Small fabrication shops weld flanges, pipe stubs and turned parts at a bench. Walking the torch round a seam gives uneven beads, and turning hot work by hand is slow. They need a benchtop welding positioner: a powered turntable that carries the work under a steady torch and can be set at an angle. The angle is set before a weld and stays put during it. The welder has both hands busy while the table turns.

The machine works among spatter, grinding dust and hot parts. One person lifts it onto a bench that takes M8 bolts. It is a middle-priced product, 200 a year. The maker is a general metalworking firm with the usual machining, sheet, welding and finishing shops, and suppliers of castings, mouldings, gears, drives and electronics.

| Need | Target or limit |
|---|---|
| Payload, table level or upright | 100 kg, centre of mass up to 100 mm off the face and 25 mm off the axis |
| Rated moments | 200 Nm about the tilt axis, 33 Nm turning |
| Table | 300 mm across, for M10 clamping bolts |
| Speed | 0.6 to 6 rpm, endless, both ways |
| Tilt | level to at least 120°; level, 45° and 90° found without measuring; other angles possible; no tools |
| Tilt safety | releasing one control by mistake must not drop the work |
| Upright work | 500 mm across clears the bench |
| Welding return | 400 A at 60 per cent duty, lead with M10 lug |
| Supply | 240 V single phase, 100 W |
| Electrical safety | IEC 60204-1; resetting the stop restarts nothing |
| Mass | 25 kg at most |
| Size on the bench at any tilt, without leads | 650 × 550 × 550 mm at most |

# The design

**1. What 100 kg does to a small machine**

The load weighs 981 N. If the table face lies 94 mm from the tilt axis, the upright load has an arm of 94 + 100 = 194 mm: 190 Nm. The offsets from the axis and the head's own weight bring it close to the 200 Nm rating. Each millimetre of height between axis and face costs another 1 Nm, so everything under the table must be shallow.

Turning asks 981 N × 0.025 m = 25 Nm, plus an estimated 2 Nm of drag and 5 Nm for speeding up. That makes 32 Nm, only 1 Nm inside the 33 Nm rating and partly estimated, so the drag has to be measured.

**2. A head hung between two plates**

A single side arm would look open and give good access. But beside a head of this width it stands 142.5 mm from the table's centre, which adds 981 × 0.1425 = 140 Nm of bending to its one tilt bearing. I hang the head on two pins between 5 mm S355 side plates, 285 mm apart, so the pins share the weight.

The pivot is 302 mm above the bench. With the table upright, its centre is at 292 mm, which clears work of 250 mm radius. The plates fold outward into feet whose front legs splay 20°.

The upright load centre is at x = 434 mm, about 105 mm past the toes. The feet must therefore be bolted down; the far plate takes the whole tilt moment, so its rear bolt sees about (190 − 490 × 0.088) / 0.313 = 470 N.

**3. Tilt by hand, with two locks**

The angle changes only between welds. A motor and 200 Nm reducer would spend several kilograms of the mass limit on that, so tilt is by hand.

- A clamp alone gives any angle, but easing it drops the work.
- A pin in holes cannot slip, but gives only steps and has play.

I use both, on the far plate. A sprung 42CrMo4 rod enters one of seven holes, 22.5° apart from level to 135°. At 44 mm radius, 200 Nm puts 4.5 kN on its tip: 4,545 / (9.9 × 5) = 92 MPa on the hole, where S355 yields at 355. In bending, 4,545 N × 5 mm on a 9.9 mm tip gives about 240 MPa; quenched and tempered, the rod's steel yields at 650 or more. An 8 mm pull on the ball frees it.

The clamp squeezes the same plate between two linings at 66 mm radius. Disc springs give 6.5 kN, so it holds 2 × 0.35 × 6,500 × 0.066 = 300 Nm, or 257 Nm if friction falls to 0.30. The lever lands on a hub at three quarters of the springs' travel, so it cannot flatten them. The rod in its slot in the near plate stops the tilt at 0° and 140°.

**4. A head that resists one-sided holding**

Only the far side is held, so the head carries the moment across in twist. An open tray is soft in twist. I fold it from 3 mm S355, weld in 12 mm cheeks, a stiffener and four corner blocks, and screw on a cover that closes it to a box. I estimate 180 MPa at 200 Nm, still to be tested.

**5. A short spindle**

Two sealed 6007 bearings sit 39 mm apart between centres. The upper one takes 981 × (194 − 25) / 39 = 4.3 kN, well below its static rating of about 10 kN. A spacer between the inner rings is 0.15 mm longer than the housing's shoulder, so the locknut does not preload the balls.

**6. Slow turning that holds still**

A gearbox on the spindle's own axis would have to deliver all 33 Nm and would deepen the head. I put a bought 100:1 worm gearmotor beside the spindle and finish with 18 and 90 teeth of module 1.5. That gives 3,000 / 500 = 6 rpm and 7 × 5 × 0.95 = 33 Nm. The self-locking worm holds unbalanced work without a brake. A Hall encoder gives 60 pulses a second at 0.6 rpm, enough to close the speed loop.

**7. 400 A kept out of the balls**

A return clamp on the work would wind up its lead, and current through the bearings would pit them. Two brushes of 6.2 cm² run on a brass slip ring under the table: 400 / 12.4 = 32 A/cm². Braids lead to an insulated M10 post. A laminate pad, screw insulators, brush holders and motor carrier keep everything that touches the table off the earthed frame.

**8. Controls behind the work**

The box is bolted between the rear ends of the plates, behind the head. It has no vents, since dust would enter; its walls shed about 11 W. The hood overhangs the rear panel by 30 mm. The stop stands proud on the clamp's side, where a hand finds it. A pedal starts and stops the table. The stop drops a relay that only the start button picks up. The five signal plugs on the board have five poles each. Every header lacks a different pin, and its plug is closed at that pole, so no plug enters another's header. With plain plugs, a repair could swap pedal and direction, and the table could turn with no foot on the pedal. Different numbers of poles would not prevent that, since a two-pole plug also fits the middle of a four-pole header. The floor and rear panel are one chassis that slides out with the electrics. The motor lead hangs in a 260 mm loop, for 215 mm at full tilt.

**9. Making 200 a year**

Casting patterns and press tools would be spread over too few machines.

- Plates, head, covers and chassis: laser and press brake, powder coated. The box cover and chassis are aluminium to save mass.
- Pins, rod, sleeve, posts, spindle and housing: turned from bar or tube.
- Gears: turned, broached and hobbed in C45 and 42CrMo4.
- Faceplate: laser-cut disc, faced and milled, copper plated.
- Insulating pieces: machined from phenolic laminate.
- Bought: gearmotor, bearings, brushes, linings, disc springs, lever, supply, switches and pedal.

The seats of spindle and drive are bored in one set-up after welding, so the 81 mm gear centres need no adjustment.

**10. Assembly and service**

1. Weld, bore and coat the head; press in pins and clamp stud.
2. Fit bearings, spindle and main gear, then the drive as a unit.
3. Fit brush cartridges and index rod.
4. Hang the head on the far plate; add the clamp and head cover.
5. Bolt in the box, then the near plate.
6. Connect the chassis behind the box and slide it in.
7. Screw on the faceplate; test stop, pedal, direction, speed, earth, lock and clamp.

Brush cartridges are unscrewed through a faceplate slot. A nipple on top of the head greases the gears.

**11. Check against the brief**

| Target | Verdict |
|---|---|
| 100 kg payload | to be tested; bearings, rod and clamp pass by calculation |
| 200 Nm tilt | clamp 257 to 300 Nm by calculation; head twist to be tested |
| 33 Nm turning | to be tested; 33 Nm by calculation, only 1 Nm above the need |
| 300 mm table, M10 | met, three 11 mm slots |
| 0.6 to 6 rpm, both ways | met by gearing; low-speed steadiness to be tested |
| Tilt range and angles | met before loading, open under full load; 0 to 140°, holes at 0, 45 and 90°; with the clamp blocked between holes, steps of 22.5° up to 135° |
| No drop on one release | met in the seven holes; missed between them |
| 500 mm upright work | met, 292 mm from axis to bench |
| 400 A return | to be tested for warming; brushes carry 32 A/cm² |
| 240 V, 100 W | met at rated load, 24 × 3 + 11 = 83 W; missed in brief peaks, up to 24 × 4.5 + 11 = 119 W, so the board's current limit must drop from 4.5 to about 3.6 A |
| IEC 60204-1, no restart | to be tested |
| 25 kg | to be tested by weighing; 23.5 kg by the sum of the pieces, to which the guard and the clamp's block will add |
| Size | met, about 560 × 490 × 470 mm |
| Spatter, dust, hot parts | box closed, bearings sealed; dust on brushes and insulation to be tested; how hot the work may be for bearings, grease and laminate has to be worked out |
| Middle price | not costed |

All three of these points are still open:

- Between holes only the clamp holds. If it is eased there, the work can fall to the next hole or past it, and damage tip and hole. Heavy work belongs at a hole. The clamp must be blocked unless the rod sits in a hole, which leaves steps of 22.5° for the other angles; how the rod blocks it has to be worked out. The model below has neither this block nor the guard of the third point yet, and both hold up its release.
- Under full load the rod binds and needs about 1 kN to draw. The angle must then be set before loading, or with a hoist. The buyer has yet to be asked whether that will do; if not, the tilt needs a hand-cranked gear or a counterweight.
- Past 90° the table's rim closes to about 2 mm from the side plates. Hands belong on the top of the rim, but a guard must also keep fingers out of the gap at every tilt; its shape, clearance and mass have to be worked out.

design.py (build123d, millimetres) builds the pieces and their assembly, and ends with product, the parts list, where each made piece names the folder of its shop programs. Its other words: bodies: what moves as one, the first standing still; joins: how the copies of a body hold; joints: a tree, each at 0 in the pose drawn; after: joints that move first; holds_by: the pair that keeps a setting, or hand, or load; stops: copies that meet at the end of a range; couples: gears, screws, belts and cables; springs: their two ends; cables: drawn only; order: each copy with the way it comes from, and how far; show: about six seconds of the product at work; stands: false if it is held, hung or bolted down; mounted: what a wall, door or bench holds; comes_out: pulls right out; beside: lies by the product; carries: the load of its use; yearly: how many are made in a year; spec: the ratings, loads, sizes and flows of such a product; drives: what moves each axis; tools: tool points with their payload. Part 1 of 3:

FILE: design.py
"""Benchtop welding positioner: 300 mm faceplate, 100 kg, 0.6 to 6 rpm, tilted by hand."""
from math import acos, atan2, cos, degrees, dist, pi, radians, sin, sqrt, tan

from build123d import *


# ---- Stand: x = 0 is the rear edge of the side plates
SPAN = 285  # between the side plates
PLATE_T, PLATE_R = 5, 5  # thickness, inner bend radius
PLATE_REAR_H, PLATE_H, SHOULDER_X = 243, 325, 183
NOSE_X, NOSE_Z, COLUMN_X, COLUMN_Z = 300, 244, 140, 108
CORNER_R, SMALL_CORNER_R = 10, 6
KNEE_X, SPLAY, LEG_L, LEG_H, FOOT_W = 154, 20, 187, 48, 38
SLIT_H, MITRE_GAP = 14, 0.6
FOOT_HOLE_D, FOOT_HOLE_END, FOOT_HOLE_OUT = 9, 15, 24  # M8 bench bolts
SIDE_SCREWS = [(x, z) for x in (10, 60) for z in (69, 234)]
CLEAR = {3: 3.4, 4: 4.5, 5: 5.5, 6: 6.6, 8: 9}  # ISO 273 clearance holes

# ---- Tilt axis
PIVOT_X, PIVOT_Z, TILT, TILT_MAX = 240, 302, 45, 140
ROD_R, ROD_ANGLE, ARC_SLOT_W = 44, -39, 13  # the rod's place about the pivot, table level
ROD_D, ROD_PLAY, ROD_OUT, BALL_D = 12, 0.1, 210, 32
ROD_THREAD_L = 12
PIN_D, PIN_PLAY, PIN_HEAD_D, PIN_HEAD_T, END_PLAY = 12, 0.1, 18, 3, 0.5
BUSH_D, BUSH_FLANGE_D, PRESS = 15, 22, 0.04
CHEEK_T, CHEEK_R, CHEEK_TIP_R = 12, 18, 10

# ---- Tilt lock: a spring holds the rod's tip in one of the holes of the far side plate, and 45 N on the ball draw it out.
# It bears 200 Nm with the clamp slack, and then binds in its hole: 100 kg on the upright table ask 1 kN on the ball.
INDEX_STEP, INDEX_COUNT, INDEX_HOLE_D = 22.5, 7, 10.2  # from the level table to 135 degrees
TIP_D, TIP_CHAMFER, INDEX_PULL, GUIDE_BOSS_R = 10, 1, 8, 14
INDEX_SPRING = dict(wire=1.4, outer=17.5, active_coils=6, free_length=50, fitted_length=30)
SLEEVE_D, SLEEVE_L, SLEEVE_NECK_D, SLEEVE_PIN_D = 18, 12, 14, 3

# ---- Tilt clamp: two linings squeeze the far side plate; they take out the lock's play and hold the angles between its holes.
# 75 N on the lever bring it down on the pressure plate's hub. The springs then give 6.5 kN: 300 Nm at a friction of 0.35, 255 at 0.30.
CLAMP_R, CLAMP_ANGLE, CLAMP_SLOT_W, EAR_R = 66, -58, 15, 25  # the stud's place about the pivot, table level
CLAMP_D, CLAMP_PITCH, CLAMP_TURNS, CLAMP_RELEASE = 12, 1.75, 8, 360  # M12; one turn frees it
SHANK_D, SHANK_SINK_D, CLAMP_RELIEF_D, CLAMP_RELIEF_W, WEAR = 14, 20, 9.4, 3, 2  # WEAR: of both linings together
LINING_D, LINING_BORE, LINING_T = 44, 14.5, 2.5
PRESSURE_T, PRESSURE_HUB_D, SKIRT_BORE, SKIRT_L = 6, 19, 40.6, 12
DISC_BORE, DISC_D, DISC_T, DISC_CONE, DISC_PRESSED = 20.4, 40, 2.25, 0.9, 0.75  # DIN 2093 A 40, two in series
LEVER_COLLAR_L, LEVER_BORE_L = 5, 25

# ---- Head: x along it, z toward the table, origin on the tilt axis
HEAD_L, HEAD_W, HEAD_TOP, HEAD_BOTTOM, HEAD_T = 211, 280, 33, -39, 3
SEAM, HEAD_GAP, HEAD_NOTCH = 0.3, 0.5, 2.5
HEAD_SCREW_Y, HEAD_SCREW_Z, HEAD_LIP = (-120, 0, 120), -31, 15
HEAD_GLAND, GLAND_D, LEAD_D = (0, 106), 12, 6
COVER_NOTCH_X, COVER_NOTCH_L = 28.5, 59  # round the clamp cheek
BLOCK_X, BLOCK_Y, BLOCK_L, BLOCK_TAP = 15, 10, 35, 10  # corner blocks
STIFFENER_L, STIFFENER_W, STIFFENER_END_W, STIFFENER_WAIST = 198, 100, 70, 80

# ---- Faceplate and spindle
SPINDLE_X, TABLE_FACE, TABLE_D, TABLE_T, EDGE = 10, 94, 300, 8, 0.5
SLOT_W, SLOT_FROM, SLOT_TO, SLOT_COUNT = 11, 63, 123, 3  # M10 clamping bolts
RINGS, RING_DEPTH = (146, 226), 0.5
HUB_PCD, HUB_SINK, SPIGOT_D = 70, 1, 25
FLANGE_D, FLANGE_T, SHIM_D, SHIM_T = 86, 10, 45, 2
BEARING_BORE, BEARING_D, BEARING_W, SPACER_L, SPACER_D = 35, 62, 14, 25, 41  # 6007
SEAT_FIT, HOUSING_FIT, UNDERCUT_D, UNDERCUT_W = 0.01, 0.01, 34.4, 2.5  # k5, and M7 above
FLOAT_FIT, FLOAT = 0.015, 0.15  # the lower outer ring slides in H7
HOUSING_D, HOUSING_SHOULDER, HOUSING_FLANGE_D, HOUSING_FLANGE_T, HOUSING_PCD = 74, 56, 104, 10, 92
GEAR_BORE, GEAR_SEAT_L, TAIL_D, TAIL_PITCH, TAIL_L = 30, 20, 25, 1.5, 12
RELIEF_D, RELIEF_W, SPINDLE_BORE, SPINDLE_BORE_L = 22.6, 3, 16, 95
GEAR_KEY, GEAR_KEY_SUNK, GEAR_KEYWAY = (16, 8, 7), 4, 18.3  # DIN 6885

# ---- Drive: 3000 rpm / 100 / 5 = 6 rpm; 7 Nm x 5 x 0.95 = 33 Nm
MODULE, GEAR_TEETH, PINION_TEETH, BACKLASH = 1.5, 90, 18, 0.08
GEAR_W, GEAR_WEB, GEAR_RIM_BORE, GEAR_HUB_D, GEAR_HUB_L, GEAR_HOLE_D = 13, 4, 122, 46, 22, 25
PINION_W, PINION_BORE, PINION_ANGLE, PINION_Z = 17, 10, 234, 6
PINION_KEY, PINION_KEY_SUNK, PINION_KEYWAY = (14, 3, 3), 1.8, 6.4  # DIN 6885
DRIVE_TURN, POST_PITCH, POST_OFFSET = -24, 45, -28
MOTOR_PLATE_W, MOTOR_PLATE_FROM, MOTOR_PLATE_TO, MOTOR_PLATE_R = 67, -61, 20, 5
POST_D, POST_L, POST_SEAT_D, POST_SPIGOT_L, SPIGOT_PLAY = 13, 19, 11, 2.5, 0.1
PINION_HOLE_D, GREASE_ANGLE = 24, 300
CARRIER_T, CARRIER_FROM, CARRIER_TO, CARRIER_R, RECESS_D, RECESS_H = 8, -63, 25, 12, 33, 3.5
MOTOR_PCD, MOTOR_PILOT_D, WORM_OFFSET, WORM_Z, CAN_D, CAN_FROM, CAN_TO = 50.8, 22, 37.5, -12, 50, 40, 135
ENCODER_D, ENCODER_L = 36, 14

# ---- Welding return: 400 A on two brushes of 6.2 cm2 are 32 A/cm2, and 25 at 60 per cent duty
RING_D, RING_BORE, RING_Z, RING_FIT = 92, 86.5, 46.5, 0.08  # inside the washers of the clamping bolts
RING_WEB, RING_WEB_BORE = 3, 56
BRUSH_W, BRUSH_H, BRUSH_L, BRUSH_R, BRUSH_PLAY = 40, 16, 32, 4.5, 0.2  # IEC 60136 with rounded corners
BRUSH_ANGLES, BRUSH_Z, BRAID_D = (0, 100), 55.5, 8
HOLDER_FROM, HOLDER_TO, HOLDER_W, HOLDER_H, HOLDER_BACK, HOLDER_R = 54, 89, 64, 33.5, 5, 2  # 19.5 below the faceplate
HOLDER_PITCH, HOLDER_GRIP, HOLDER_SINK_D, LEAD_IN, WINDOW = 52, 25, 8, 0.8, (18, 12)
BRUSH_SPRING = dict(wire=0.7, outer=7, active_coils=8, free_length=30, fitted_length=18)
SPRING_PITCH, SPRING_SEAT_D, SPRING_SEAT_H = 29, 7.3, 2
CLIP_AT, CLIP_TURN, CLIP_REACH = (72, 116), -15, 12
RETURN_Y, RETURN_Z, RETURN_D, RETURN_FLAT, RETURN_IN, RETURN_OUT, RETURN_STUD_L = 40, -6, 24, 11, 14, 10, 22
PAD_T, COLLAR_D, COLLAR_H = 2, 77, 2
INSULATOR_D, INSULATOR_BORE, INSULATOR_NECK_D, INSULATOR_NECK_L = 14, 6.2, 8.5, 5.5

# ---- Control box
THIN_T, COVER_T, CROSS_T, CHASSIS_T = 1, 1.5, 1.5, 1.5
BOX_TOP, BOX_BOTTOM, BOX_FRONT, PANEL_X, HOOD_X, HOOD_Z = 261, 28, 80, -102, -132, 210
TOP_SCREW_X, TOP_SCREW_Y, LOW_SCREW_X, LOW_SCREW_Z = -92, (-120, 0, 120), (-92, -12), 36
BOX_LIP, PANEL_LIP, CROSS_REAR, CROSS_LOW, CROSS_EAR, CROSS_WAIST = 16, 20, -4, 52, 34, 24
CHASSIS_PLAY, MOTOR_SOCKET_AT = 0.5, (HEAD_GLAND[1], 225)
BUTTON_D, START_AT, DIRECTION_AT, SPEED_AT = 22, (-75, 205), (0, 205), (75, 205)  # IEC 60947-5-1
STOP_AT = (-45, 200)  # it stands proud of the side that has the clamp lever
INLET_AT, INLET_CUTOUT, INLET_PITCH = (85, 105), (47.5, 28), 40  # IEC 60320 C14
PEDAL_SOCKET_AT, SOCKET_D, POT_D = (0, 105), 16, 7  # GX16
DIAL_D, DIAL_TICKS, DIAL_SWEEP, TICK_FROM, TICK_TO, TICK_W, TICK_DEPTH = 44, 11, 300, 15, 20, 0.2, 0.3
SUPPLY_AT, SUPPLY_SIZE, SUPPLY_PITCH = (2, 68), (97, 129, 30), 78
EARTH_AT, BONDING_AT, COVER_EARTH, CROSS_EARTH = (-84, 76), (-68, 108), (-30, 130), (110, 130)
BOARD_AT, BOARD_SIZE, BOARD_T, BOARD_HOLES, STANDOFF_L = (-3, -75), (110, 84), 1.6, (100, 74), 8
POWER_PITCH, POWER_PIN_D, SIGNAL_PITCH, BOARD_HOLE_D = 3.96, 1.7, 2.5, 3.2  # JST VH and XH
# Each power plug has its own number of poles and only the outer two are wired, so on a wrong header it closes no circuit.
HEADERS = {  # place on the board, poles, pitch
    "supply": ((-38, 33), 2, POWER_PITCH), "stop": ((-44, -4), 4, POWER_PITCH), "motor": ((37, 33), 3, POWER_PITCH),
    "start": ((-31.75, -35), 5, SIGNAL_PITCH), "direction": ((-15.25, -35), 5, SIGNAL_PITCH),
    "pedal": ((3.25, -35), 5, SIGNAL_PITCH), "speed": ((20.5, -35), 5, SIGNAL_PITCH), "encoder": ((37.5, -35), 5, SIGNAL_PITCH)}
# Each signal header lacks the pin of another pole, counted from 0, and its plug is closed there, so no plug enters another's header.
CODED = {"start": 4, "direction": 1, "pedal": 0, "speed": 3, "encoder": 2}
FIRST_WIRED = {"start": 0, "direction": 2, "pedal": 1, "speed": 0}
PEDAL_AT = (-285, 150)
PEDAL_LEAD_D, HANK_R, HANK_TURNS, HANK_PITCH = 5, 50, 7.5, 6  # 2.5 m of lead let the pedal lie on the floor before the bench

# ---- Worked out
KNEE_START = KNEE_X - PLATE_R * tan(radians(SPLAY / 2))
ROD_AT = (ROD_R * cos(radians(ROD_ANGLE)), ROD_R * sin(radians(ROD_ANGLE)))
CLAMP_AT = (CLAMP_R * cos(radians(CLAMP_ANGLE)), CLAMP_R * sin(radians(CLAMP_ANGLE)))
OVERRUN = degrees((ARC_SLOT_W - ROD_D + ROD_PLAY) / 2 / ROD_R)
HEAD_UNDER = HEAD_TOP - HEAD_T
CHEEK_IN = HEAD_W / 2 - HEAD_T - CHEEK_T
PIN_END = SPAN / 2 + PLATE_T + END_PLAY
BUSH_FLANGE_T = (SPAN - HEAD_W) / 2 - END_PLAY
TIP_END = SPAN / 2 + PLATE_T + TIP_CHAMFER
SLEEVE_Y = INDEX_SPRING["fitted_length"] - CHEEK_IN
SLEEVE_PIN_Y = SLEEVE_Y + SLEEVE_L / 2
PRESSURE_Y = SPAN / 2 + PLATE_T + LINING_T
DISC_Y, DISC_H = PRESSURE_Y + PRESSURE_T, DISC_T + (1 - DISC_PRESSED) * DISC_CONE
LEVER_Y = DISC_Y + 2 * DISC_H
TABLE_UNDER = TABLE_FACE - TABLE_T
FLANGE_Z = TABLE_UNDER - RING_WEB
SHOULDER_Z = FLANGE_Z - FLANGE_T
HOUSING_TOP = SHOULDER_Z - SHIM_T
HOUSING_L = 2 * BEARING_W + SPACER_L
HOUSING_Z = HOUSING_TOP - HOUSING_L
HOUSING_SPIGOT = HEAD_TOP + PAD_T - HOUSING_Z
GEAR_Z = HOUSING_Z - SHIM_T - GEAR_WEB
SEAT_END = HOUSING_Z - SHIM_T + EDGE
GEAR_SEAT_END = SEAT_END - GEAR_SEAT_L
SPINDLE_END = GEAR_SEAT_END - TAIL_L
GEAR_KEY_Z = SEAT_END - GEAR_SEAT_L / 2
CENTRES = MODULE * (GEAR_TEETH + PINION_TEETH) / 2
PINION_AT = (SPINDLE_X + CENTRES * cos(radians(PINION_ANGLE)), CENTRES * sin(radians(PINION_ANGLE)))
MOTOR_Z = HEAD_UNDER - POST_L - CARRIER_T
DRIVE = Pos(*PINION_AT) * Rot(0, 0, DRIVE_TURN)
POSTS = [(x * POST_PITCH / 2, POST_OFFSET + y * POST_PITCH / 2) for y in (-1, 1) for x in (-1, 1)]
GREASE = Pos(SPINDLE_X, 0) * Rot(0, 0, GREASE_ANGLE) * Pos(MODULE * GEAR_TEETH / 2, 0)
HOLDERS = [Pos(SPINDLE_X, 0) * Rot(0, 0, angle) for angle in BRUSH_ANGLES]
HOLDER_SCREWS = [((HOLDER_FROM + HOLDER_TO) / 2, side * HOLDER_PITCH / 2) for side in (-1, 1)]
CLIP = Pos(*CLIP_AT) * Rot(0, 0, CLIP_TURN)
BLOCKS = [(x * (HEAD_L / 2 - HEAD_T - BLOCK_X / 2), y * (HEAD_W / 2 - HEAD_T - BLOCK_Y / 2)) for x in (-1, 1) for y in (-1, 1)]
BOX_IN = SPAN / 2 - COVER_T
TRAY_Y = BOX_IN - CHASSIS_PLAY
FLOOR_Z, FLOOR_END = BOX_BOTTOM + CHASSIS_T, BOX_FRONT - BOX_LIP - EDGE
BOARD_Z = BOX_BOTTOM + STANDOFF_L
BOARD_SCREWS = [(x * BOARD_HOLES[0] / 2, y * BOARD_HOLES[1] / 2) for x in (-1, 1) for y in (-1, 1)]
STANDOFFS = [(BOARD_AT[0] + x, BOARD_AT[1] + y) for x, y in BOARD_SCREWS]
SUPPLY_SCREWS = [(SUPPLY_AT[0], SUPPLY_AT[1] + s * SUPPLY_PITCH / 2) for s in (-1, 1)]
INLET_SCREWS = [(INLET_AT[0], INLET_AT[1] + s * INLET_PITCH / 2) for s in (-1, 1)]
HANK_AT = (PANEL_X - 70, PEDAL_AT[1] - HANK_R)
TICK_ANGLES = [90 + DIAL_SWEEP * (0.5 - k / (DIAL_TICKS - 1)) for k in range(DIAL_TICKS)]

# ---- Standard parts, by thread
CAP_HEAD = {3: (5.5, 2.5), 4: (7, 3), 5: (8.5, 4), 6: (10, 5), 8: (13, 6)}  # ISO 4762: head, key
SUNK_HEAD = {6: (13.44, 4), 8: (17.92, 5)}  # ISO 10642: head, key
WASHER = {4: (4.3, 9, 0.8), 5: (5.3, 10, 1), 6: (6.4, 12, 1.6), 8: (8.4, 16, 1.6), 10: (10.5, 20, 2)}  # ISO 7089
CLINCH = {3: (4.2, 0.9, 6.3, 1.5), 4: (5.4, 0.9, 7.9, 2), 5: (6.4, 0.9, 8.7, 2)}  # shank, body
WELD_NUT, WELD_NUT_PILOT = (8, 14, 6.5), (10.5, 0.8)  # DIN 929
STANDOFF_D, STUD_D = 4.2, 4
UP, DOWN = (Align.CENTER, Align.CENTER, Align.MIN), (Align.CENTER, Align.CENTER, Align.MAX)


# ---------------------------------------------------------------- Sketches

def outline(corners):
    """A polygon; a corner's third number is its radius."""
    turn = sum(a[0] * b[1] - a[1] * b[0] for a, b in zip(corners, corners[1:] + corners[:1]))
    with BuildSketch() as sketch:
        Polygon(*[c[:2] for c in (corners if turn > 0 else corners[::-1])], align=None)
        for x, y, radius in (c for c in corners if len(c) > 2):
            fillet(sketch.vertices().sort_by_distance((x, y, 0))[0], radius)
    return sketch.sketch


def folded(corners, t):
    """Section of sheet folded square to the left, inner radius t, through its outer corners."""
    ways = [(Vector(b) - Vector(a)).normalized() for a, b in zip(corners, corners[1:])]
    lefts = [Vector(-w.Y, w.X) * t for w in ways]
    shifts = [lefts[0], *(a + b for a, b in zip(lefts, lefts[1:])), lefts[-1]]
    inner = [(x + s.X, y + s.Y) for (x, y), s in zip(corners, shifts)]
    return outline([corners[0], *((*c, 2 * t) for c in corners[1:-1]), corners[-1],
                    inner[-1], *((*c, t) for c in inner[-2:0:-1]), inner[0]])


def chamfered(corners):
    """A square-cornered profile; a corner's third number is its chamfer."""
    points = []
    for before, corner, after in zip(corners[-1:] + corners[:-1], corners, corners[1:] + corners[:1]):
        here = Vector(corner[:2])
        ends = [here + (Vector(c[:2]) - here).normalized() * corner[2] for c in (before, after)] if len(corner) > 2 else [here]
        points += [(p.X, p.Y) for p in ends]
    return points


def half_section(corners):
    """Half section of a turned piece, as (radius, z), ready to revolve about z."""
    return Plane.XZ * outline(chamfered(corners))


def link(*circles):
    """The outline round circles (x, y, radius) that follow each other anticlockwise."""
    corners = []
    for a, b in zip(circles, circles[1:] + circles[:1]):
        out = atan2(b[1] - a[1], b[0] - a[0]) - acos((a[2] - b[2]) / dist(a[:2], b[:2]))
        corners += [(x + r * cos(out), y + r * sin(out)) for x, y, r in (a, b)]
    with BuildSketch() as sketch:
        Polygon(*corners, align=None)
        for x, y, r in circles:
            with Locations((x, y)):
                Circle(r)
    return sketch.sketch


def arc_slot(radius, angle, width, over=0):
    """The way of a pin of the head through the side plate over the whole tilt, and over degrees past each end."""
    with BuildSketch() as sketch:
        with BuildLine(mode=Mode.PRIVATE):
            arc = CenterArc((PIVOT_X, PIVOT_Z), radius, angle - TILT_MAX - over, TILT_MAX + 2 * over)
        SlotArc(arc, width)
    return sketch.sketch


def tapped(d, drill, depth):
    """Profile of a blind tapped hole that enters at z = 0, drilled 3 mm deeper than its thread."""
    return [(0, 0), (d / 2, 0), (d / 2, depth), (drill / 2, depth), (drill / 2, depth + 3), (0, depth + 3 + drill / 2 * tan(radians(31)))]


def toothed(teeth):
    """Involute spur teeth, 20 degrees, one tooth on +x."""
    pitch, pressure = MODULE * teeth / 2, radians(20)
    base, tip, root = pitch * cos(pressure), pitch + MODULE, pitch - 1.25 * MODULE
    start, step = max(base, root + 0.35 * MODULE), 2 * pi / teeth

    def half(r):
        roll = acos(base / r)
        return (pi * MODULE / 2 - BACKLASH) / (2 * pitch) + tan(pressure) - pressure - tan(roll) + roll

    def at(r, angle):
        return r * cos(angle), r * sin(angle)

    flank = [(r, half(r)) for r in (start, (start + tip) / 2, tip)]
    foot = min(half(start) + 0.3 * MODULE / root, 0.46 * step)
    blend = [(root, foot), (root + 0.3 * (start - root), half(start) + 0.25 * (foot - half(start))), flank[0]]
    with BuildSketch() as sketch:
        with BuildLine():
            for middle in (k * step for k in range(teeth)):
                for side in (-1, 1):
                    ThreePointArc(*[at(r, middle + side * a) for r, a in blend])
                    ThreePointArc(*[at(r, middle + side * a) for r, a in flank])
                ThreePointArc(*[at(tip, middle + side * half(tip)) for side in (-1, 0, 1)])
                ThreePointArc(*[at(root, middle + a) for a in (foot, step / 2, step - foot)])
        make_face()
    return sketch.sketch


# ---------------------------------------------------------------- Stand

def side_plate():
    """Upright with its splayed leg and two foot flanges; the inner face is y = 0 and the foot points to +y."""
    bend, gap = PLATE_T + PLATE_R, MITRE_GAP / 2
    reach, toe = FOOT_W - bend, LEG_L - (KNEE_X - KNEE_START)
    mitre = reach * tan(radians(SPLAY / 2))
    heel_frame = Pos(KNEE_START, bend)
    leg_frame = heel_frame * Rot(0, 0, SPLAY)
    with BuildPart() as plate:
        extrude(Plane.XZ * outline([
            (0, bend), (KNEE_START - gap, bend), (KNEE_START - gap, SLIT_H), (KNEE_START, SLIT_H), (KNEE_START, LEG_H),
            (COLUMN_X, LEG_H, SMALL_CORNER_R), (COLUMN_X, COLUMN_Z, SMALL_CORNER_R), (NOSE_X, NOSE_Z, CORNER_R),
            (NOSE_X, PLATE_H, CORNER_R), (SHOULDER_X, PLATE_H, CORNER_R), (0, PLATE_REAR_H, CORNER_R)]), -PLATE_T)
        # Knee and leg
        knee = Plane.YZ.offset(KNEE_START) * outline([(0, SLIT_H), (PLATE_T, SLIT_H), (PLATE_T, LEG_H), (0, LEG_H)])
        revolve(knee, Axis((KNEE_START, bend, 0), (0, 0, 1)), SPLAY)
        extrude(leg_frame * (Plane.XZ.offset(bend) * outline(
            [(gap, bend), (toe, bend), (toe, LEG_H, CORNER_R), (0, LEG_H), (0, SLIT_H), (gap, SLIT_H)])), -PLATE_T)
        # Heel and toe flanges, mitred at the knee, each with a bolt hole
        for frame, way, length, radius in ((heel_frame, -1, KNEE_START, SMALL_CORNER_R), (leg_frame, 1, toe, CORNER_R)):
            edge = outline([(way * gap, 0), (way * length, 0), (way * length, PLATE_T), (way * gap, PLATE_T)])
            revolve(frame * (Plane.XZ * edge), Axis((frame * Pos(0, 0, bend)).position, Plane(frame).x_dir), -90)
            with BuildSketch(frame):
                add(outline([(way * gap, 0), (way * length, 0), (way * length, reach, radius), (way * (gap + mitre), reach)]))
                with Locations((way * (length - FOOT_HOLE_END), FOOT_HOLE_OUT - bend)):
                    Circle(FOOT_HOLE_D / 2, mode=Mode.SUBTRACT)
            extrude(amount=PLATE_T)
        with BuildSketch(Plane.XZ):
            with Locations(*SIDE_SCREWS):
                Circle(CLEAR[8] / 2)
            with Locations((PIVOT_X, PIVOT_Z)):
                Circle(BUSH_D / 2)
        extrude(amount=-PLATE_T, mode=Mode.SUBTRACT)
    return plate.part


def make_near_side_plate():
    """The ends of its arc slot stop the tilt."""
    with BuildPart() as plate:
        add(mirror(side_plate(), Plane.XZ, mode=Mode.PRIVATE))
        extrude(Plane.XZ * arc_slot(ROD_R, ROD_ANGLE, ARC_SLOT_W), PLATE_T, both=True, mode=Mode.SUBTRACT)
    return plate.part


PIVOT = Pos(PIVOT_X, PIVOT_Z)
INDEX_HOLES = [PIVOT * Rot(0, 0, ROD_ANGLE - k * INDEX_STEP) * Pos(ROD_R, 0) for k in range(INDEX_COUNT)]


def make_far_side_plate():
    """Holes for the lock, and outside them the clamp's slot, whose end an ear closes; both faces are left bare along them"""
    with BuildPart() as plate:
        add(side_plate())
        with BuildSketch(Plane.XZ):
            with Locations(PIVOT * Rot(0, 0, CLAMP_ANGLE - TILT_MAX) * Pos(CLAMP_R, 0)):
                Circle(EAR_R)
        extrude(amount=-PLATE_T)
        fillet(plate.edges(Select.NEW).filter_by(Axis.Y), CORNER_R)
        extrude(Plane.XZ * arc_slot(CLAMP_R, CLAMP_ANGLE, CLAMP_SLOT_W, OVERRUN), PLATE_T, both=True, mode=Mode.SUBTRACT)
        with BuildSketch(Plane.XZ):
            with Locations(*INDEX_HOLES):
                Circle(INDEX_HOLE_D / 2)
        extrude(amount=-PLATE_T, mode=Mode.SUBTRACT)
    return plate.part


BUSH_PROFILE = [(PIN_D / 2, -BUSH_FLANGE_T, EDGE), (BUSH_FLANGE_D / 2, -BUSH_FLANGE_T), (BUSH_FLANGE_D / 2, 0),
                ((BUSH_D + PRESS) / 2, 0), ((BUSH_D + PRESS) / 2, PLATE_T, EDGE), (PIN_D / 2, PLATE_T)]


def make_pivot_bush():
    """Its flange is the thrust washer between head and side plate"""
    with BuildPart() as bush:
        revolve(half_section(BUSH_PROFILE), Axis.Z)
    return bush.part


# ---------------------------------------------------------------- Control box

def make_box_cover():
    """Top and sides; the hood shields the controls from spatter."""
    front, knee = BOX_FRONT - COVER_T, BOX_TOP - 2 * COVER_T
    with BuildPart() as cover:
        arch = folded([(SPAN / 2, BOX_BOTTOM), (SPAN / 2, BOX_TOP), (-SPAN / 2, BOX_TOP), (-SPAN / 2, BOX_BOTTOM)], COVER_T)
        extrude(Plane.YZ.offset(HOOD_X) * arch, front - HOOD_X)
        with BuildSketch(Plane.XZ):
            add(outline([(HOOD_X, BOX_BOTTOM), (PANEL_X, BOX_BOTTOM), (HOOD_X, HOOD_Z)]))
            with Locations(*SIDE_SCREWS):
                Circle(CLEAR[8] / 2)
            with Locations(*[(x, LOW_SCREW_Z) for x in LOW_SCREW_X]):
                Circle(CLEAR[5] / 2)
        extrude(amount=SPAN, both=True, mode=Mode.SUBTRACT)
        with BuildSketch(Plane.XY.offset(knee)):
            with Locations(*[(TOP_SCREW_X, y) for y in TOP_SCREW_Y]):
                Circle(CLEAR[5] / 2)
        extrude(amount=2 * COVER_T, mode=Mode.SUBTRACT)
        with BuildSketch(Plane.XZ):  # stop button and earth stud
            with Locations(STOP_AT):
                Circle((BUTTON_D + 0.3) / 2)
            with Locations(COVER_EARTH):
                Circle(STUD_D / 2)
        extrude(amount=-SPAN, mode=Mode.SUBTRACT)
    return cover.part


def make_cross_member():
    """Front wall of the box; its deep flanges tie the side plates together."""
    top, bend, lip = BOX_TOP - COVER_T, 2 * CROSS_T, BOX_FRONT - BOX_LIP
    with BuildPart() as wall:
        lips = folded([(lip, BOX_BOTTOM), (BOX_FRONT, BOX_BOTTOM), (BOX_FRONT, top), (lip, top)], CROSS_T)
        extrude(Plane.XZ * lips, BOX_IN - bend, both=True)
        flanges = folded([(CROSS_REAR, -BOX_IN), (BOX_FRONT, -BOX_IN), (BOX_FRONT, BOX_IN), (CROSS_REAR, BOX_IN)], CROSS_T)
        extrude(Plane.XY.offset(CROSS_LOW) * flanges, top - bend - CROSS_LOW)
        with BuildSketch(Plane.XZ):
            with Locations(*SIDE_SCREWS):
                Circle(WELD_NUT_PILOT[0] / 2)
            low, high, waist = CROSS_LOW + CROSS_EAR, top - CROSS_EAR - 2 * bend, BOX_FRONT - CROSS_WAIST
            add(outline([(CROSS_REAR, low), (waist, low, CORNER_R), (waist, high, CORNER_R), (CROSS_REAR, high)]))
        extrude(amount=SPAN, both=True, mode=Mode.SUBTRACT)
        with BuildSketch(Plane.YZ.offset(BOX_FRONT)):  # motor socket and earth stud
            with Locations(MOTOR_SOCKET_AT):
                Circle((SOCKET_D + 0.3) / 2)
            with Locations(CROSS_EARTH):
                Circle(STUD_D / 2)
        extrude(amount=-CROSS_T, mode=Mode.SUBTRACT)
    return wall.part


def make_chassis():
    """Rear panel and floor in one, closed against wire and grinding dust; it slides out backward with the electrics"""
    top, bend, rim = BOX_TOP - COVER_T, 2 * CHASSIS_T, BOX_BOTTOM + BOX_LIP
    with BuildPart() as chassis:
        side = folded([(PANEL_X + PANEL_LIP, top), (PANEL_X, top), (PANEL_X, BOX_BOTTOM), (FLOOR_END, BOX_BOTTOM), (FLOOR_END, rim)], CHASSIS_T)
        extrude(Plane.XZ * side, TRAY_Y - bend, both=True)
        tray = folded([(-TRAY_Y, rim), (-TRAY_Y, BOX_BOTTOM), (TRAY_Y, BOX_BOTTOM), (TRAY_Y, rim)], CHASSIS_T)
        extrude(Plane.YZ.offset(PANEL_X + bend) * tray, FLOOR_END - PANEL_X - 2 * bend)
        with BuildSketch(Plane.YZ.offset(PANEL_X)):  # the panel closes up to the cover
            with Locations((0, (top + BOX_BOTTOM) / 2)):
                Rectangle(2 * TRAY_Y, top - BOX_BOTTOM - 2 * bend)
        extrude(amount=CHASSIS_T)
        with BuildSketch(Plane.YZ.offset(PANEL_X)):  # controls and sockets
            for places, d in (((START_AT, DIRECTION_AT), BUTTON_D + 0.3), ((SPEED_AT,), POT_D + 0.3),
                              ((PEDAL_SOCKET_AT,), SOCKET_D + 0.3), (INLET_SCREWS, CLINCH[3][0])):
                with Locations(*places):
                    Circle(d / 2)
            with Locations(INLET_AT):
                RectangleRounded(*INLET_CUTOUT, 1)
        extrude(amount=CHASSIS_T, mode=Mode.SUBTRACT)
        with BuildSketch(Plane.XY.offset(BOX_BOTTOM)):  # board, supply and earth studs
            for places, d in ((STANDOFFS, STANDOFF_D), (SUPPLY_SCREWS, CLEAR[3]), ((EARTH_AT, BONDING_AT), STUD_D)):
                with Locations(*places):
                    Circle(d / 2)
        extrude(amount=CHASSIS_T, mode=Mode.SUBTRACT)
        with BuildSketch(Plane.XY.offset(top)):
            with Locations(*[(TOP_SCREW_X, y) for y in TOP_SCREW_Y]):
                Circle(CLINCH[5][0] / 2)
        extrude(amount=-CHASSIS_T, mode=Mode.SUBTRACT)
        with BuildSketch(Plane.XZ):
            with Locations(*[(x, LOW_SCREW_Z) for x in LOW_SCREW_X]):
                Circle(CLINCH[5][0] / 2)
        extrude(amount=SPAN, both=True, mode=Mode.SUBTRACT)
    return chassis.part


def make_dial():
    """Speed scale under the knob"""
    with BuildPart() as dial:
        Cylinder(DIAL_D / 2, THIN_T, align=UP)
        Hole(POT_D / 2 + 0.15)
        with BuildSketch(Plane.XY.offset(THIN_T)):
            with PolarLocations((TICK_FROM + TICK_TO) / 2, DIAL_TICKS, TICK_ANGLES[-1], DIAL_SWEEP, endpoint=True):
                Rectangle(TICK_TO - TICK_FROM, TICK_W)
        extrude(amount=-TICK_DEPTH, mode=Mode.SUBTRACT)
    return dial.part


def make_speed_board():
    """Stop relay, reversing relay and speed regulator"""
    with BuildPart() as board:
        with BuildSketch():
            Rectangle(*BOARD_SIZE)
            with Locations(*BOARD_SCREWS):
                Circle(BOARD_HOLE_D / 2, mode=Mode.SUBTRACT)
            for at, poles, pitch in HEADERS.values():
                if pitch == POWER_PITCH:
                    with Locations(at), GridLocations(pitch, 0, poles, 1):
                        Circle(POWER_PIN_D / 2, mode=Mode.SUBTRACT)
        extrude(amount=BOARD_T)
    return board.part


# ---------------------------------------------------------------- Head

def housing_opening():
    """A seat for the collar of the housing pad, and holes for the insulators of the screws."""
    with BuildSketch() as sketch:
        Circle(COLLAR_D / 2)
        with PolarLocations(HOUSING_PCD / 2, 6):
            Circle(INSULATOR_NECK_D / 2 + 0.25)
    return sketch.sketch


# Bores through the side walls and their cheeks, as place and diameter: pivot, rod guide and, on the far side, clamp stud
NEAR_BORES = [((0, 0), PIN_D), (ROD_AT, ROD_D)]
FAR_BORES = [((0, 0), PIN_D), (ROD_AT, TIP_D), (CLAMP_AT, SHANK_D)]
CLAMP_LINK = [(0, 0, CHEEK_R), (*CLAMP_AT, LINING_D / 2), (*ROD_AT, GUIDE_BOSS_R)]


def make_head_housing():
    """A folded tray, open below, with relieved corners; the end walls lap the side walls."""
    x, y, bend, side_z = HEAD_L / 2, HEAD_W / 2, 2 * HEAD_T, HEAD_BOTTOM + THIN_T
    knee, side_x, opening = HEAD_TOP - bend, x - HEAD_T - HEAD_GAP, housing_opening()
    with BuildPart() as head:
        extrude(Plane.XZ * folded([(x, HEAD_BOTTOM), (x, HEAD_TOP), (-x, HEAD_TOP), (-x, HEAD_BOTTOM)], HEAD_T), y - bend, both=True)
        extrude(Plane.YZ * folded([(y, side_z), (y, HEAD_TOP), (-y, HEAD_TOP), (-y, side_z)], HEAD_T), x - bend, both=True)
        with BuildSketch(Plane.XY.offset(knee)):
            with GridLocations(HEAD_L - HEAD_T, 0, 2, 1):
                Rectangle(HEAD_T, HEAD_W)
        extrude(amount=HEAD_BOTTOM - knee)
        with BuildSketch(Plane.XY.offset(knee)):
            with GridLocations(0, HEAD_W - HEAD_T, 1, 2):
                Rectangle(2 * side_x, HEAD_T)
        extrude(amount=side_z + HEAD_NOTCH - knee)
        extrude(Plane.XZ.offset(-y) * link(*CLAMP_LINK), HEAD_T, dir=(0, -1, 0))  # lobe behind the clamp's lining
        with BuildSketch(Plane.XY.offset(HEAD_TOP)):  # the seats of pad and posts set the gears' centres
            with Locations((SPINDLE_X, 0)):
                add(opening)
            with Locations(DRIVE):
                Circle(PINION_HOLE_D / 2)
                with Locations(*POSTS):
                    Circle(POST_SEAT_D / 2)
            with Locations(GREASE):
                Circle(3)  # M6
            with Locations(CLIP, *[holder * Pos(*at) for holder in HOLDERS for at in HOLDER_SCREWS]):
                Circle(2)  # M4
        extrude(amount=-HEAD_T, mode=Mode.SUBTRACT)
        for way, bores in ((1, NEAR_BORES), (-1, FAR_BORES)):  # reamed in line with the cheeks
            with BuildSketch(Plane.XZ):
                for at, d in bores:
                    with Locations(at):
                        Circle(d / 2)
            extrude(amount=way * HEAD_W, mode=Mode.SUBTRACT)
        with BuildSketch(Plane.YZ):
            with Locations(*[(at, HEAD_SCREW_Z) for at in HEAD_SCREW_Y]):
                Circle(CLEAR[4] / 2)
        extrude(amount=HEAD_L, both=True, mode=Mode.SUBTRACT)
        with BuildSketch(Plane.YZ.offset(x)):  # return terminal
            with Locations((RETURN_Y, RETURN_Z)):
                Circle(RETURN_D / 2 + 0.25)
                with Locations((RETURN_FLAT + 0.25, 0)):
                    Rectangle(RETURN_D, RETURN_D, align=(Align.MIN, Align.CENTER), mode=Mode.SUBTRACT)
        extrude(amount=-HEAD_T, mode=Mode.SUBTRACT)
    return head.part


def make_head_stiffener():
    """Welded under the top, it takes the spindle's moment out to the end walls"""
    end, waist = STIFFENER_L / 2, STIFFENER_WAIST / 2
    edge = [(end, STIFFENER_END_W / 2, SMALL_CORNER_R), (SPINDLE_X + waist, STIFFENER_W / 2, CORNER_R),
            (SPINDLE_X - waist, STIFFENER_W / 2, CORNER_R), (-end, STIFFENER_END_W / 2, SMALL_CORNER_R)]
    with BuildPart() as stiffener:
        extrude(outline([*edge, *((x, -y, r) for x, y, r in edge[::-1])]), HEAD_T)
        extrude(Pos(SPINDLE_X, 0) * housing_opening(), HEAD_T, mode=Mode.SUBTRACT)
        with Locations(*[HOLDERS[0] * Pos(*at, HEAD_T) for at in HOLDER_SCREWS]):
            Hole(CLEAR[6] / 2)  # room for the tips of a brush holder's screws
    return stiffener.part


def make_corner_block():
    """Welded to a side wall and an end wall, and tapped M5 for the cover"""
    with BuildPart() as block:
        Box(BLOCK_X, BLOCK_Y, BLOCK_L, align=UP)
        revolve(half_section(tapped(5, 4.2, BLOCK_TAP)), Axis.Z, mode=Mode.SUBTRACT)
    return block.part


def cheek(circles, bores):
    with BuildPart() as plate:
        extrude(link(*circles), CHEEK_T, dir=(0, 0, 1))
        for at, d in bores:
            with Locations((*at, CHEEK_T)):
                Hole(d / 2)
    return plate.part


def make_cheek():
    """Welded inside the near wall; it carries the pivot pin, guides the index rod and seats its spring"""
    return cheek([(0, 0, CHEEK_R), (*ROD_AT, CHEEK_TIP_R)], NEAR_BORES)


def make_clamp_cheek():
    """Welded inside the far wall; it carries pivot pin and clamp stud, guides the index rod's tip and backs the lining"""
    with BuildPart() as plate:
        add(cheek(CLAMP_LINK, FAR_BORES))
        with Locations((*CLAMP_AT, CHEEK_T)):
            CounterSinkHole(SHANK_D / 2, SHANK_SINK_D / 2, counter_sink_angle=90)
    return plate.part


def make_head_cover():
    """Screwed to the end walls and the corner blocks, it closes the head to a box that is stiff against twist."""
    x, lip = HEAD_L / 2 - HEAD_T - SEAM, HEAD_BOTTOM + HEAD_LIP
    with BuildPart() as cover:
        extrude(Plane.XZ * folded([(-x, lip), (-x, HEAD_BOTTOM), (x, HEAD_BOTTOM), (x, lip)], THIN_T), HEAD_W / 2 - HEAD_T - BLOCK_Y - EDGE, both=True)
        with BuildSketch(Plane.XY.offset(HEAD_BOTTOM)):
            Rectangle(2 * (x - 2 * THIN_T), HEAD_W)
            with Locations(*BLOCKS):
                Circle(CLEAR[5] / 2, mode=Mode.SUBTRACT)
        extrude(amount=THIN_T)
        with BuildSketch(Plane.XY.offset(HEAD_BOTTOM)):  # notch for the clamp cheek
            with Locations((COVER_NOTCH_X, CHEEK_IN - EDGE)):
                RectangleRounded(COVER_NOTCH_L, 2 * CHEEK_T, EDGE, align=(Align.CENTER, Align.MIN))
        extrude(amount=THIN_T, mode=Mode.SUBTRACT)
        with Locations((*HEAD_GLAND, HEAD_BOTTOM + THIN_T)):  # motor lead
            Hole(GLAND_D / 2 + 0.25)
        with BuildSketch(Plane.YZ):
            with Locations(*[(y, HEAD_SCREW_Z) for y in HEAD_SCREW_Y]):
                Circle(CLINCH[4][0] / 2)
        extrude(amount=HEAD_L, both=True, mode=Mode.SUBTRACT)
    return cover.part


PIN_SEAT, PIN_L = CHEEK_T + HEAD_T, PIN_END - CHEEK_IN
PIN_PROFILE = [(4, -PIN_HEAD_T), (PIN_HEAD_D / 2, -PIN_HEAD_T), (PIN_HEAD_D / 2, 0), ((PIN_D + PRESS) / 2, 0), ((PIN_D + PRESS) / 2, PIN_SEAT - EDGE),
               ((PIN_D - PIN_PLAY) / 2, PIN_SEAT), ((PIN_D - PIN_PLAY) / 2, PIN_L, EDGE), (4, PIN_L)]


def make_pivot_pin():
    """Pressed in from inside, tapped M8 for the screw that retains the side plate"""
    with BuildPart() as pin:
        revolve(half_section(PIN_PROFILE), Axis.Z)
    return pin.part


ROD_SHOULDER, ROD_L = ROD_OUT + CHEEK_IN, ROD_OUT + TIP_END
ROD_RELIEF_D, ROD_RELIEF_W = 6.2, 2.5
ROD_PROFILE = [(0, -ROD_THREAD_L), (4, -ROD_THREAD_L, 1), (4, -ROD_RELIEF_W), (ROD_RELIEF_D / 2, -ROD_RELIEF_W), (ROD_RELIEF_D / 2, 0),
               ((ROD_D - ROD_PLAY) / 2, 0, EDGE), ((ROD_D - ROD_PLAY) / 2, ROD_SHOULDER, SEAM), ((TIP_D - ROD_PLAY) / 2, ROD_SHOULDER),
               ((TIP_D - ROD_PLAY) / 2, ROD_L, TIP_CHAMFER), (0, ROD_L)]


def make_index_rod():
    """It slides in both cheeks and is free to spin, so a twist of the ball frees nothing; its shoulder rests on the clamp cheek."""
    with BuildPart() as rod:
        revolve(half_section(ROD_PROFILE), Axis.Z)
        with Locations(Plane.XZ * Pos(0, ROD_OUT + SLEEVE_PIN_Y)):
            Hole(SLEEVE_PIN_D / 2)
    return rod.part


SLEEVE_NECK_L = INDEX_SPRING["fitted_length"] - INDEX_PULL
SLEEVE_PROFILE = [(ROD_D / 2, -SLEEVE_NECK_L), (SLEEVE_NECK_D / 2, -SLEEVE_NECK_L, SEAM), (SLEEVE_NECK_D / 2, 0), (SLEEVE_D / 2, 0),
                  (SLEEVE_D / 2, SLEEVE_L), (ROD_D / 2, SLEEVE_L)]


def make_rod_sleeve():
    """Pinned to the index rod, it seats the spring; its neck guides the coils and ends the pull on the near cheek"""
    with BuildPart() as sleeve:
        revolve(half_section(SLEEVE_PROFILE), Axis.Z)
        with Locations(Plane.XZ * Pos(0, SLEEVE_L / 2)):
            Hole(SLEEVE_PIN_D / 2)
    return sleeve.part


def coil(spring):
    return make_ring(spring["outer"] - 2 * spring["wire"], spring["outer"], spring["fitted_length"])


def make_index_spring():
    return coil(INDEX_SPRING)


STUD_HEAD_R, STUD_SEAT_R, JOURNAL_R = SHANK_SINK_D / 2 - EDGE, (SHANK_D + PRESS) / 2, (SHANK_D - PIN_PLAY) / 2
JOURNAL_END = LEVER_Y - WEAR - CHEEK_IN
STUD_L = LEVER_Y + LEVER_COLLAR_L + CLAMP_TURNS * CLAMP_PITCH - CHEEK_IN
STUD_PROFILE = [(0, 0), (STUD_HEAD_R, 0), (STUD_HEAD_R, EDGE), (STUD_SEAT_R, SHANK_SINK_D / 2 - STUD_SEAT_R), (STUD_SEAT_R, PIN_SEAT - EDGE),
                (JOURNAL_R, PIN_SEAT), (JOURNAL_R, JOURNAL_END, EDGE), (CLAMP_RELIEF_D / 2, JOURNAL_END),
                (CLAMP_RELIEF_D / 2, JOURNAL_END + CLAMP_RELIEF_W), (CLAMP_D / 2, JOURNAL_END + CLAMP_RELIEF_W), (CLAMP_D / 2, STUD_L, 1.2), (0, STUD_L)]


def make_clamp_stud():
    """Pressed flush into the clamp cheek. Its plain shank dowels the pressure plate to the head, so the thread is only pulled"""
    with BuildPart() as stud:
        revolve(half_section(STUD_PROFILE), Axis.Z)
    return stud.part


PRESSURE_L, PRESSURE_STOP = PRESSURE_T + SKIRT_L, LEVER_Y - PRESSURE_Y
PRESSURE_PROFILE = [(SHANK_D / 2, 0, EDGE), (LINING_D / 2, 0), (LINING_D / 2, PRESSURE_L, EDGE), (SKIRT_BORE / 2, PRESSURE_L, EDGE),
                    (SKIRT_BORE / 2, PRESSURE_T), (PRESSURE_HUB_D / 2, PRESSURE_T), (PRESSURE_HUB_D / 2, PRESSURE_STOP), (SHANK_D / 2, PRESSURE_STOP)]


def make_pressure_plate():
    """Carries the outer lining. Its skirt guides the disc springs and keeps spatter off them; its hub stops the lever
    at three quarters of their travel"""
    with BuildPart() as plate:
        revolve(half_section(PRESSURE_PROFILE), Axis.Z)
    return plate.part


# ---------------------------------------------------------------- Table and spindle

TABLE_PROFILE = [(SPIGOT_D / 2, 0, EDGE), (TABLE_D / 2, 0, EDGE), (TABLE_D / 2, TABLE_T, EDGE), (SPIGOT_D / 2, TABLE_T)]


def make_faceplate():
    with BuildPart() as table:
        revolve(half_section(TABLE_PROFILE), Axis.Z)
        for d in RINGS:  # centring rings
            groove = [(d / 2 - RING_DEPTH, TABLE_T), (d / 2, TABLE_T - RING_DEPTH), (d / 2 + RING_DEPTH, TABLE_T)]
            revolve(half_section(groove), Axis.Z, mode=Mode.SUBTRACT)
        with BuildSketch():
            with PolarLocations((SLOT_FROM + SLOT_TO) / 2, SLOT_COUNT, 180):
                SlotCenterToCenter(SLOT_TO - SLOT_FROM, SLOT_W)
        extrude(amount=TABLE_T, mode=Mode.SUBTRACT)
        with Locations((0, 0, TABLE_T)):
            with PolarLocations(HUB_PCD / 2, 4):
                CounterSinkHole(CLEAR[8] / 2, SUNK_HEAD[8][0] / 2 + HUB_SINK, counter_sink_angle=90)
    return table.part


SEAT_D, GEAR_SEAT_D, NOSE_D = BEARING_BORE + SEAT_FIT, GEAR_BORE - 0.03, SPIGOT_D - 0.05
SPINDLE_PROFILE = [(0, SPINDLE_END), (TAIL_D / 2, SPINDLE_END, 1.2), (TAIL_D / 2, GEAR_SEAT_END - RELIEF_W), (RELIEF_D / 2, GEAR_SEAT_END - RELIEF_W),
                   (RELIEF_D / 2, GEAR_SEAT_END), (GEAR_SEAT_D / 2, GEAR_SEAT_END, EDGE), (GEAR_SEAT_D / 2, SEAT_END), (SEAT_D / 2, SEAT_END, EDGE),
                   (SEAT_D / 2, SHOULDER_Z - UNDERCUT_W), (UNDERCUT_D / 2, SHOULDER_Z - UNDERCUT_W), (UNDERCUT_D / 2, SHOULDER_Z),
                   (FLANGE_D / 2, SHOULDER_Z, EDGE), (FLANGE_D / 2, FLANGE_Z, EDGE), (NOSE_D / 2, FLANGE_Z), (NOSE_D / 2, TABLE_FACE, SEAM), (0, TABLE_FACE)]

def make_spindle():
    """Its spigot lies flush in the faceplate."""
    bore, bore_end = SPINDLE_BORE / 2, SPINDLE_END + SPINDLE_BORE_L
    with BuildPart() as spindle:
        revolve(half_section(SPINDLE_PROFILE), Axis.Z)
        drilled = [(0, SPINDLE_END), (bore, SPINDLE_END), (bore, bore_end), (0, bore_end + bore * tan(radians(20)))]
        revolve(half_section(drilled), Axis.Z, mode=Mode.SUBTRACT)
        with Locations((0, 0, FLANGE_Z)):
            with PolarLocations(HUB_PCD / 2, 4):
                Hole(4, FLANGE_T)  # M8
        with BuildSketch(Plane.YZ.offset(GEAR_BORE / 2 - GEAR_KEY_SUNK)):
            with Locations((0, GEAR_KEY_Z)):
                SlotOverall(*GEAR_KEY[:2], rotation=90)
        extrude(amount=GEAR_KEY[2], mode=Mode.SUBTRACT)
    return spindle.part


BORE_R, FLOAT_R = (BEARING_D - HOUSING_FIT) / 2, (BEARING_D + FLOAT_FIT) / 2
HOUSING_PROFILE = [(FLOAT_R, 0, EDGE), (HOUSING_D / 2, 0, 1), (HOUSING_D / 2, HOUSING_SPIGOT), (HOUSING_FLANGE_D / 2, HOUSING_SPIGOT, EDGE),
                   (HOUSING_FLANGE_D / 2, HOUSING_SPIGOT + HOUSING_FLANGE_T, 1), (HOUSING_D / 2, HOUSING_SPIGOT + HOUSING_FLANGE_T),
                   (HOUSING_D / 2, HOUSING_L, 1), (BORE_R, HOUSING_L, EDGE), (BORE_R, HOUSING_L - BEARING_W),
                   (HOUSING_SHOULDER / 2, HOUSING_L - BEARING_W), (HOUSING_SHOULDER / 2, BEARING_W + FLOAT), (FLOAT_R, BEARING_W + FLOAT)]


def make_bearing_housing():
    """Two 6007 seats either side of one shoulder, which is shorter than the spacer"""
    with BuildPart() as housing:
        revolve(half_section(HOUSING_PROFILE), Axis.Z)
        with Locations((0, 0, HOUSING_SPIGOT + HOUSING_FLANGE_T)):
            with PolarLocations(HOUSING_PCD / 2, 6):
                Hole(3, HOUSING_FLANGE_T)  # M6
    return housing.part


SPACER_BORE = BEARING_BORE + 0.3
SPACER_PROFILE = [(SPACER_BORE / 2, 0, EDGE), (SPACER_D / 2, 0), (SPACER_D / 2, SPACER_L), (SPACER_BORE / 2, SPACER_L, EDGE)]


def make_bearing_spacer():
    """Between the inner rings, so that the locknut loads no ball"""
    with BuildPart() as spacer:
        revolve(half_section(SPACER_PROFILE), Axis.Z)
    return spacer.part


# ---------------------------------------------------------------- Drive

GEAR_TIP, HUB_END = MODULE * (GEAR_TEETH + 2) / 2, GEAR_WEB - GEAR_HUB_L
GEAR_PROFILE = [(GEAR_BORE / 2, HUB_END), (GEAR_HUB_D / 2, HUB_END, EDGE), (GEAR_HUB_D / 2, 0), (GEAR_TIP, 0), (GEAR_TIP, GEAR_W),
                (GEAR_RIM_BORE / 2, GEAR_W, EDGE), (GEAR_RIM_BORE / 2, GEAR_WEB), (GEAR_BORE / 2, GEAR_WEB, EDGE)]


def make_main_gear():
    """Dished round the bearing housing, whose screws are reached through the holes in its web"""
    with BuildPart() as gear:
        extrude(toothed(GEAR_TEETH), GEAR_W)
        Cylinder(GEAR_RIM_BORE / 2 + 1, GEAR_W, align=UP, mode=Mode.SUBTRACT)
        revolve(half_section([(min(r, GEAR_RIM_BORE / 2 + 2), *rest) for r, *rest in GEAR_PROFILE]), Axis.Z)
        with BuildSketch(Plane.XY.offset(HUB_END)):
            Rectangle(GEAR_KEYWAY, GEAR_KEY[1], align=(Align.MIN, Align.CENTER))
            with PolarLocations(HOUSING_PCD / 2, 6):
                Circle(GEAR_HOLE_D / 2)
        extrude(amount=GEAR_HUB_L, mode=Mode.SUBTRACT)
    return gear.part


def make_pinion():
    """On the gearmotor's shaft"""
    with BuildPart() as pinion:
        extrude(toothed(PINION_TEETH), PINION_W)
        with Locations((0, 0, PINION_W)):
            CounterSinkHole(PINION_BORE / 2, PINION_BORE / 2 + EDGE, counter_sink_angle=90)
        Box(PINION_KEYWAY, PINION_KEY[1], PINION_W, align=(Align.MIN, Align.CENTER, Align.MIN), mode=Mode.SUBTRACT)
    return pinion.part


def make_motor_plate():
    """Spreads the load of the four posts and covers the hole over the pinion."""
    with BuildPart() as plate:
        with BuildSketch():
            with Locations((0, (MOTOR_PLATE_FROM + MOTOR_PLATE_TO) / 2)):
                RectangleRounded(MOTOR_PLATE_W, MOTOR_PLATE_TO - MOTOR_PLATE_FROM, MOTOR_PLATE_R)
            with Locations(*POSTS):
                Circle(CLEAR[8] / 2, mode=Mode.SUBTRACT)
        extrude(amount=HEAD_T)
    return plate.part


POST_TOP, POST_SPIGOT_R = POST_L + POST_SPIGOT_L, (POST_SEAT_D - SPIGOT_PLAY) / 2
POST_PROFILE = [(4, 0), (POST_D / 2, 0), (POST_D / 2, POST_L), (POST_SPIGOT_R, POST_L), (POST_SPIGOT_R, POST_TOP, EDGE), (4, POST_TOP)]


def make_motor_post():
    """Tapped M8 through; its spigot places the drive in the head"""
    with BuildPart() as post:
        revolve(half_section(POST_PROFILE), Axis.Z)
    return post.part


CARRIER_W, CARRIER_BORE = POST_PITCH + 2 * CARRIER_R + 1, MOTOR_PILOT_D + 0.1
MOTOR_SCREWS = [(MOTOR_PCD / 2 * cos(radians(a)), MOTOR_PCD / 2 * sin(radians(a))) for a in (30, 150, 270)]


def make_motor_carrier():
    """Laminate, so that no welding current finds a way through the gearmotor"""
    with BuildPart() as carrier:
        with BuildSketch():
            with Locations((0, (CARRIER_FROM + CARRIER_TO) / 2)):
                RectangleRounded(CARRIER_W, CARRIER_TO - CARRIER_FROM, CARRIER_R)
        extrude(amount=CARRIER_T)
        with Locations((0, 0, CARRIER_T)):  # the pinion turns 1.5 clear of the recess
            CounterBoreHole(CARRIER_BORE / 2, RECESS_D / 2, RECESS_H)
        with Locations(*[Pos(*at, CARRIER_T) for at in MOTOR_SCREWS]):
            CounterSinkHole(CLEAR[6] / 2, SUNK_HEAD[6][0] / 2, counter_sink_angle=90)
        with Locations(*[Pos(*at) * Rot(180, 0, 0) for at in POSTS]):
            CounterSinkHole(CLEAR[8] / 2, SUNK_HEAD[8][0] / 2, counter_sink_angle=90)
    return carrier.part


# ---------------------------------------------------------------- Welding return

RING_SEAT_R = (FLANGE_D - RING_FIT) / 2
RING_PROFILE = [(RING_BORE / 2, RING_Z, EDGE), (RING_D / 2, RING_Z, EDGE), (RING_D / 2, TABLE_UNDER, EDGE), (RING_WEB_BORE / 2, TABLE_UNDER),
                (RING_WEB_BORE / 2, FLANGE_Z), (RING_SEAT_R, FLANGE_Z), (RING_SEAT_R, SHOULDER_Z), (RING_BORE / 2, SHOULDER_Z - 1)]


def make_slip_ring():
    """Its web is the faceplate's only seat and takes the whole pull of the four screws; the press fit only centres it.
    Its skirt carries the brushes and keeps spatter off the upper bearing"""
    with BuildPart() as ring:
        revolve(half_section(RING_PROFILE), Axis.Z)
        with Locations((0, 0, TABLE_UNDER)):
            with PolarLocations(HUB_PCD / 2, 4):
                Hole(CLEAR[8] / 2, RING_WEB)
    return ring.part


GUIDE, GUIDE_Z, GUIDE_END = (BRUSH_W + BRUSH_PLAY, BRUSH_H + BRUSH_PLAY), BRUSH_Z - HEAD_TOP, HOLDER_TO - HOLDER_BACK
SPRING_FROM = GUIDE_END + SPRING_SEAT_H - BRUSH_SPRING["fitted_length"]


def make_brush_holder():
    """A cartridge, x outward from the spindle. Its screws are reached through a slot of the faceplate, and braid and lug pass its window"""
    mouth = Plane.YZ.offset(HOLDER_FROM)
    with BuildPart() as holder:
        with BuildSketch(mouth):
            RectangleRounded(HOLDER_W, HOLDER_H, HOLDER_R, align=(Align.CENTER, Align.MIN))
        extrude(amount=HOLDER_TO - HOLDER_FROM)
        with BuildSketch(mouth):
            with Locations((0, GUIDE_Z)):
                RectangleRounded(*GUIDE, BRUSH_R)
        extrude(amount=GUIDE_END - HOLDER_FROM, mode=Mode.SUBTRACT)
        chamfer(holder.faces().sort_by(Axis.X)[0].inner_wires()[0].edges(), LEAD_IN)
        with BuildSketch(Plane.YZ.offset(GUIDE_END)):
            with Locations((0, GUIDE_Z)):
                RectangleRounded(*WINDOW, BRUSH_R)
        extrude(amount=HOLDER_BACK, mode=Mode.SUBTRACT)
        with BuildSketch(Plane.YZ.offset(GUIDE_END)):
            with Locations((0, GUIDE_Z)):
                with GridLocations(SPRING_PITCH, 0, 2, 1):
                    Circle(SPRING_SEAT_D / 2)
        extrude(amount=SPRING_SEAT_H, mode=Mode.SUBTRACT)
        with Locations(*[(*at, HOLDER_H) for at in HOLDER_SCREWS]):
            CounterBoreHole(CLEAR[4] / 2, HOLDER_SINK_D / 2, HOLDER_H - HOLDER_GRIP)
    return holder.part


PAD_BORE, PAD_COLLAR_D = HOUSING_D + SPIGOT_PLAY, COLLAR_D - SPIGOT_PLAY


def make_housing_pad():
    """Keeps the table and its bearings off the earthed frame, and centres them by its collar"""
    with BuildPart() as pad:
        Cylinder(HOUSING_FLANGE_D / 2, PAD_T, align=UP)
        Cylinder(PAD_COLLAR_D / 2, COLLAR_H, align=DOWN)
        Hole(PAD_BORE / 2)
        with PolarLocations(HOUSING_PCD / 2, 6):
            Hole(CLEAR[6] / 2)
    return pad.part


INSULATOR_PROFILE = [(INSULATOR_BORE / 2, -INSULATOR_NECK_L), (INSULATOR_NECK_D / 2, -INSULATOR_NECK_L, SEAM), (INSULATOR_NECK_D / 2, 0),
                     (INSULATOR_D / 2, 0), (INSULATOR_D / 2, PAD_T), (INSULATOR_BORE / 2, PAD_T)]


def make_insulator():
    """Keeps a screw of the bearing housing off the head"""
    with BuildPart() as insulator:
        revolve(half_section(INSULATOR_PROFILE), Axis.Z)
    return insulator.part


def make_brush_spring():
    return coil(BRUSH_SPRING)


# ---------------------------------------------------------------- Bought: fasteners and machine parts

def make_ring(bore, outside, thickness):
    with BuildPart() as ring:
        Cylinder(outside / 2, thickness, align=UP)
        Hole(bore / 2)
    return ring.part


def make_cap_screw(d, length):
    head, key = CAP_HEAD[d]
    with BuildPart() as screw:
        revolve(half_section([(0, -length), (d / 2, -length, d / 10), (d / 2, 0), (head / 2, 0), (head / 2, d, d / 16), (0, d)]), Axis.Z)
        with BuildSketch(Plane.XY.offset(d)):
            RegularPolygon(key / 2, 6, major_radius=False)
        extrude(amount=-0.55 * d, mode=Mode.SUBTRACT)
    return screw.part


def make_countersunk_screw(d, length):
    head, key = SUNK_HEAD[d]
    with BuildPart() as screw:
        revolve(half_section([(0, -length), (d / 2, -length, d / 10), (d / 2, (d - head) / 2), (head / 2, 0), (0, 0)]), Axis.Z)
        with BuildSketch():
            RegularPolygon(key / 2, 6, major_radius=False)
        extrude(amount=-0.44 * d, mode=Mode.SUBTRACT)
    return screw.part


def make_nut(d, flats, height):
    with BuildPart() as nut:
        with BuildSketch():
            RegularPolygon(flats / 2, 6, major_radius=False)
            Circle(d / 2, mode=Mode.SUBTRACT)
        extrude(amount=height)
    return nut.part


def make_clinch_nut(d):
    shank, depth, body, height = CLINCH[d]
    with BuildPart() as nut:
        Cylinder(body / 2, height, align=UP)
        Cylinder(shank / 2, depth, align=DOWN)
        Hole(d / 2)
    return nut.part
